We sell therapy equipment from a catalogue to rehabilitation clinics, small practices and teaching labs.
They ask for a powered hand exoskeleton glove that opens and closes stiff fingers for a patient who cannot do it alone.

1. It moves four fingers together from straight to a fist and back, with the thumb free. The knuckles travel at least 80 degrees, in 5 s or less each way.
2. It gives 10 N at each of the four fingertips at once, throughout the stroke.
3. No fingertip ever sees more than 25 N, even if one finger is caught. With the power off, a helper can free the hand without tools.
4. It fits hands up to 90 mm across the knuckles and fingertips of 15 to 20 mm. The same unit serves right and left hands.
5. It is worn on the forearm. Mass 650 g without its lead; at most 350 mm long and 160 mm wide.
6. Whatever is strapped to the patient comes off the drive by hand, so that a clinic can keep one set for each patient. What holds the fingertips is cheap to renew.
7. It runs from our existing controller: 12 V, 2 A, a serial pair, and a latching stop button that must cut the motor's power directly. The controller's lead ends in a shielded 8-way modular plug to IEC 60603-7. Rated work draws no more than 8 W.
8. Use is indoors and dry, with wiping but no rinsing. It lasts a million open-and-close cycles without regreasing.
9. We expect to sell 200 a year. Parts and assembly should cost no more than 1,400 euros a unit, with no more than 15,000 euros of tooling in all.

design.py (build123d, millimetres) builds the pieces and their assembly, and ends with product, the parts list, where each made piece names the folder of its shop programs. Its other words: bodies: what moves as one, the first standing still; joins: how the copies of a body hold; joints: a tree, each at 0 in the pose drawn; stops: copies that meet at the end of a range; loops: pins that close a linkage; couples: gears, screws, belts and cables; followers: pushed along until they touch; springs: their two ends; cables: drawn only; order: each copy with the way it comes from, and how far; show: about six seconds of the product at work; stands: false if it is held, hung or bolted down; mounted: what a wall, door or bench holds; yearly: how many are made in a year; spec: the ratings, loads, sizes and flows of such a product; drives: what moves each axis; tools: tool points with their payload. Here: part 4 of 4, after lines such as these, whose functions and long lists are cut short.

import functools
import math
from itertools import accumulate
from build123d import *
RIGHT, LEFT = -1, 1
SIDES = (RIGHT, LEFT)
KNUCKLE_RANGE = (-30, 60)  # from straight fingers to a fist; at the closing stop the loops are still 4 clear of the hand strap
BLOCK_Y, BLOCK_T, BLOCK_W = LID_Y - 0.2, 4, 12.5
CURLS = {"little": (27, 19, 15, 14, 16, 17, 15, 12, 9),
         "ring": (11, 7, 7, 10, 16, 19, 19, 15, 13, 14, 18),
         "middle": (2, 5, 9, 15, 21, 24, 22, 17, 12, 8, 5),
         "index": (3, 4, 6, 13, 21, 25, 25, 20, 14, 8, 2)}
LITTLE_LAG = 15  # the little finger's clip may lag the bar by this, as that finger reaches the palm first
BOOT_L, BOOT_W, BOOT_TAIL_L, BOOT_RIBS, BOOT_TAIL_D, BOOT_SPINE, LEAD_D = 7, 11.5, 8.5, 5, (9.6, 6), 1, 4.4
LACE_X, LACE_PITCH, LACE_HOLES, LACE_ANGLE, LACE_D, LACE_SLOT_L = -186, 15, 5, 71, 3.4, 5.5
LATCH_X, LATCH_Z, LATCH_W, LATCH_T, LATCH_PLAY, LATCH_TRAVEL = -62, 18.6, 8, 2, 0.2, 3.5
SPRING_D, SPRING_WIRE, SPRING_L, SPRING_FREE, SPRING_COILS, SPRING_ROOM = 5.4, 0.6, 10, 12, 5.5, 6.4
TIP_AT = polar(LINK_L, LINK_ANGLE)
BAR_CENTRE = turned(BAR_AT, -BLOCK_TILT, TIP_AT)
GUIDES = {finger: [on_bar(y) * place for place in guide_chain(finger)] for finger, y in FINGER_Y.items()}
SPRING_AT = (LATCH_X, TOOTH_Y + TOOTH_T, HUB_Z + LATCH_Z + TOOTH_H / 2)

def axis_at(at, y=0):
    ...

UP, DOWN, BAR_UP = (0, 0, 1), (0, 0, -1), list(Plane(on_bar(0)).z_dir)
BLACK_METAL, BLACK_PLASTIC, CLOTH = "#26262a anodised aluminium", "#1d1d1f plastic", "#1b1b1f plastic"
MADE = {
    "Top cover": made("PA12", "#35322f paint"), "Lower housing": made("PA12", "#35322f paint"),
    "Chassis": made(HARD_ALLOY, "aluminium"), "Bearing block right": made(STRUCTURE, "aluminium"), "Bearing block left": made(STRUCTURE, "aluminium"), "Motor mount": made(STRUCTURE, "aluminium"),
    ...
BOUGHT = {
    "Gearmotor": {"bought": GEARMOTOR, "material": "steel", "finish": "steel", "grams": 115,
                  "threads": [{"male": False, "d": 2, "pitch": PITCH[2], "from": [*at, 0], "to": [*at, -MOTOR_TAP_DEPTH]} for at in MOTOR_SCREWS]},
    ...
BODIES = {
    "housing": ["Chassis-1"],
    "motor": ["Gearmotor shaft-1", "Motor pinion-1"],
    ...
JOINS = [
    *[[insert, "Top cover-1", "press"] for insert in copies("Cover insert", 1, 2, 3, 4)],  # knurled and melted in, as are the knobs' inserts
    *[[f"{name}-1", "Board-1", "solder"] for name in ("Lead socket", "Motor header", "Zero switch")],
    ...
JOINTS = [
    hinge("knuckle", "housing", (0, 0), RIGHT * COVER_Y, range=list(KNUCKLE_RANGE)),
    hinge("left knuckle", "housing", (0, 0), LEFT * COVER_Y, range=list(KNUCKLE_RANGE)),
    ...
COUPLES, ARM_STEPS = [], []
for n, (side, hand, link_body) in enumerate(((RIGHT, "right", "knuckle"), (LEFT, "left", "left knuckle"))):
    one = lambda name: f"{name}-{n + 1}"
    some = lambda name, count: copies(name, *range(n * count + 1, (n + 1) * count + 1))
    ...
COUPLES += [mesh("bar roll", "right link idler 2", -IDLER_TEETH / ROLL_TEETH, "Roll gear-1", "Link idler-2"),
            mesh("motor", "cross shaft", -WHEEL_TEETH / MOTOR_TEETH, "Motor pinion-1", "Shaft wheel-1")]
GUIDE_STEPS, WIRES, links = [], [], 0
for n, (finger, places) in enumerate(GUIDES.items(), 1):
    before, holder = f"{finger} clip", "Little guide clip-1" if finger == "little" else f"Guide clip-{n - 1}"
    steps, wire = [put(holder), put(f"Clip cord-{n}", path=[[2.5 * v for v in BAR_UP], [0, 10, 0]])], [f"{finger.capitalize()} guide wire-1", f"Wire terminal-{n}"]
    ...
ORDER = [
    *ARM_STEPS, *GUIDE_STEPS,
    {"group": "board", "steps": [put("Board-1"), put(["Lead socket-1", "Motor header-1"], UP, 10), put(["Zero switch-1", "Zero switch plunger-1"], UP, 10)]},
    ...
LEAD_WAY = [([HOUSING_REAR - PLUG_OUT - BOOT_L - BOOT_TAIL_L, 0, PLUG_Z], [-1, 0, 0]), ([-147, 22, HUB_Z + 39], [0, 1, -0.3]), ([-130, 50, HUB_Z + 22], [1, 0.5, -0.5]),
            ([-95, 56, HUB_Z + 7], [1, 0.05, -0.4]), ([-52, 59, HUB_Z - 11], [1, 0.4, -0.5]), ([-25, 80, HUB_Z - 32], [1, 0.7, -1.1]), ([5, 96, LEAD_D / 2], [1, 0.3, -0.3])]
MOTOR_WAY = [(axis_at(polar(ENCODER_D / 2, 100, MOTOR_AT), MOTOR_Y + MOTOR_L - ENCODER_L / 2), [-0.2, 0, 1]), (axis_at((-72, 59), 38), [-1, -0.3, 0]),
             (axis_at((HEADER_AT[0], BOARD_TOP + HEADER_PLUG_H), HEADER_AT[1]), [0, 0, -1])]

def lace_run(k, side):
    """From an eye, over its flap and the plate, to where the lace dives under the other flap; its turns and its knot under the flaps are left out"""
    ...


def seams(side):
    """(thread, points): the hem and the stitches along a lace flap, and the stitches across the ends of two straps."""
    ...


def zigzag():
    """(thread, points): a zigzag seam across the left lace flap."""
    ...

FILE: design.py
# Supply: 12 V, 2 A from the controller's medical supply, on contact 8 of the lead, returning on 2, 3 and 7; a 1.5 A fuse and a diode guard it.
# Motor rail: 12 V, 0.65 A at most; it leaves on contact 6, passes the controller's latching stop button and returns on 1 to the DRV8870 bridge.
# Each live core is twisted with a return, and contact 1 has only a return beside it, so a crushed lead shorts the supply instead of bridging the button.
# The controller reads the button's second pole and halts the bridge over the bus; the board reads the motor rail, and does not start until it has seen the button drop it.
# The Hall sensor sets the bridge's limit, which falls with the fingers' lever from 0.65 A (open) to 0.38 A (closed): 12 to 14 N on each of four fingers all the way.
# Rated work draws 0.53 A (open) to 0.30 A (closed). A set rise over the current taught for that angle reverses the stroke, and so does a stall at the limit.
# A peak and a sudden drop mean that a saddle has let go, and halt the drive.
# After a stop or without power, each guide is pulled off its saddle, from outside the fist; the latch is then free of load.
# Logic rail: 5 V, 40 mA from an L78L05, for the ATtiny1614 and its clock, the RS-485 driver (contacts 4 and 5), the encoder and the Hall sensor.
# Gearmotor and encoder: one six-way cable to the motor header. The Hall sensor under the angle magnet (48 mT of its 85) and the zero switch stand on the board.
CABLES = [
    {"d": LEAD_D, "finish": "black rubber", "through": [["housing", *point] for point in LEAD_WAY]},
    {"d": 2.4, "finish": "grey plastic", "through": [["housing", *point] for point in MOTOR_WAY]},
    *[{"d": LACE_D, "finish": CLOTH, "through": [["splint", *point] for point in lace_run(k, side)]} for k in range(LACE_HOLES) for side in SIDES],
    *[{"d": d, "finish": "#333338 plastic", "through": [["splint", *point] for point in points]} for d, points in (*seams(RIGHT), *seams(LEFT), zigzag())],
]

RATED_TORQUE, PEAK_TORQUE, FINGERTIP_FORCE = 5, 6, 10
product = {
    "name": "Forearm-worn hand exoskeleton",
    "yearly": 200,
    "pieces": {**{name: {"folder": name.lower().replace(" ", "_"), **how} for name, how in MADE.items()}, **BOUGHT},
    "bodies": BODIES,
    "joins": JOINS,
    "joints": JOINTS,
    "couples": COUPLES,
    "loops": [{"between": ["left knuckle", "bar roll"], "at": axis_at(TIP_AT, LEFT * BLOCK_Y), "axis": [0, 1, 0]}],
    "followers": [{"joint": "switch", "between": ["Zero switch plunger-1", "Zero cam-1"], "toward": -1}],
    "stops": [{"joint": "latch", "at": limit, "between": ["Latch-1", "Tongue bracket-1"]} for limit in (0, LATCH_TRAVEL)] + [{"joint": "splint", "at": 0, "between": ["Tongue-1", "Tongue bracket-1"]}],
    "springs": [{"copy": "Latch spring-1", "from": ["latch", list(SPRING_AT)], "to": ["housing", [SPRING_AT[0], SPRING_AT[1] + SPRING_L, SPRING_AT[2]]]}, *WIRES],
    # 2.2 Nm at the head, and 2.6 at the bridge's limit, through 3.11:1; greased teeth on ball bearings leave 74 % at worst.
    # Four fingers at 10 N and the moving weight ask 4.8 Nm at the open end, and 2.8 at the closed one.
    "drives": [{"joint": "knuckle", "by": ["Gearmotor-1", "Gearmotor shaft-1"], "rated": RATED_TORQUE, "peak": PEAK_TORQUE, "speed": 24}],
    "tools": [{"on": "Crossbar-1", "at": axis_at(BAR_CENTRE), "payload_kg": 4}],
    "cables": CABLES,
    "order": ORDER,
    "show": [{"move": {"knuckle": KNUCKLE_RANGE[0]}, "seconds": 1.3}, {"move": {"knuckle": KNUCKLE_RANGE[1], "little clip.turn": -LITTLE_LAG}, "seconds": 3.8},
             {"move": {"knuckle": 0, "little clip.turn": 0}, "seconds": 2.5}],
    "stands": False,
    "mounted": ["Cuff right-1", "Cuff left-1", "Hand strap right-1", "Hand strap left-1"],  # the wearer's forearm and hand carry it, and the fingertips hold the guides' loops
    "spec": {"grams": 650,
             "volts": 12, "watts": 8, "loads": [{"on": "Crossbar-1", "newtons": len(CURLS) * FINGERTIP_FORCE, "way": list(DOWN), "at": axis_at(BAR_CENTRE)},
                                                {"on": "Finger rest-3", "newtons": FINGERTIP_FORCE, "way": list(DOWN)},
                                                {"on": "Finger rest-2", "newtons": FINGERTIP_FORCE, "way": list(-Plane(GUIDES["ring"][-1]).x_dir)}, {"joint": "knuckle", "newton_metres": PEAK_TORQUE}]},
}
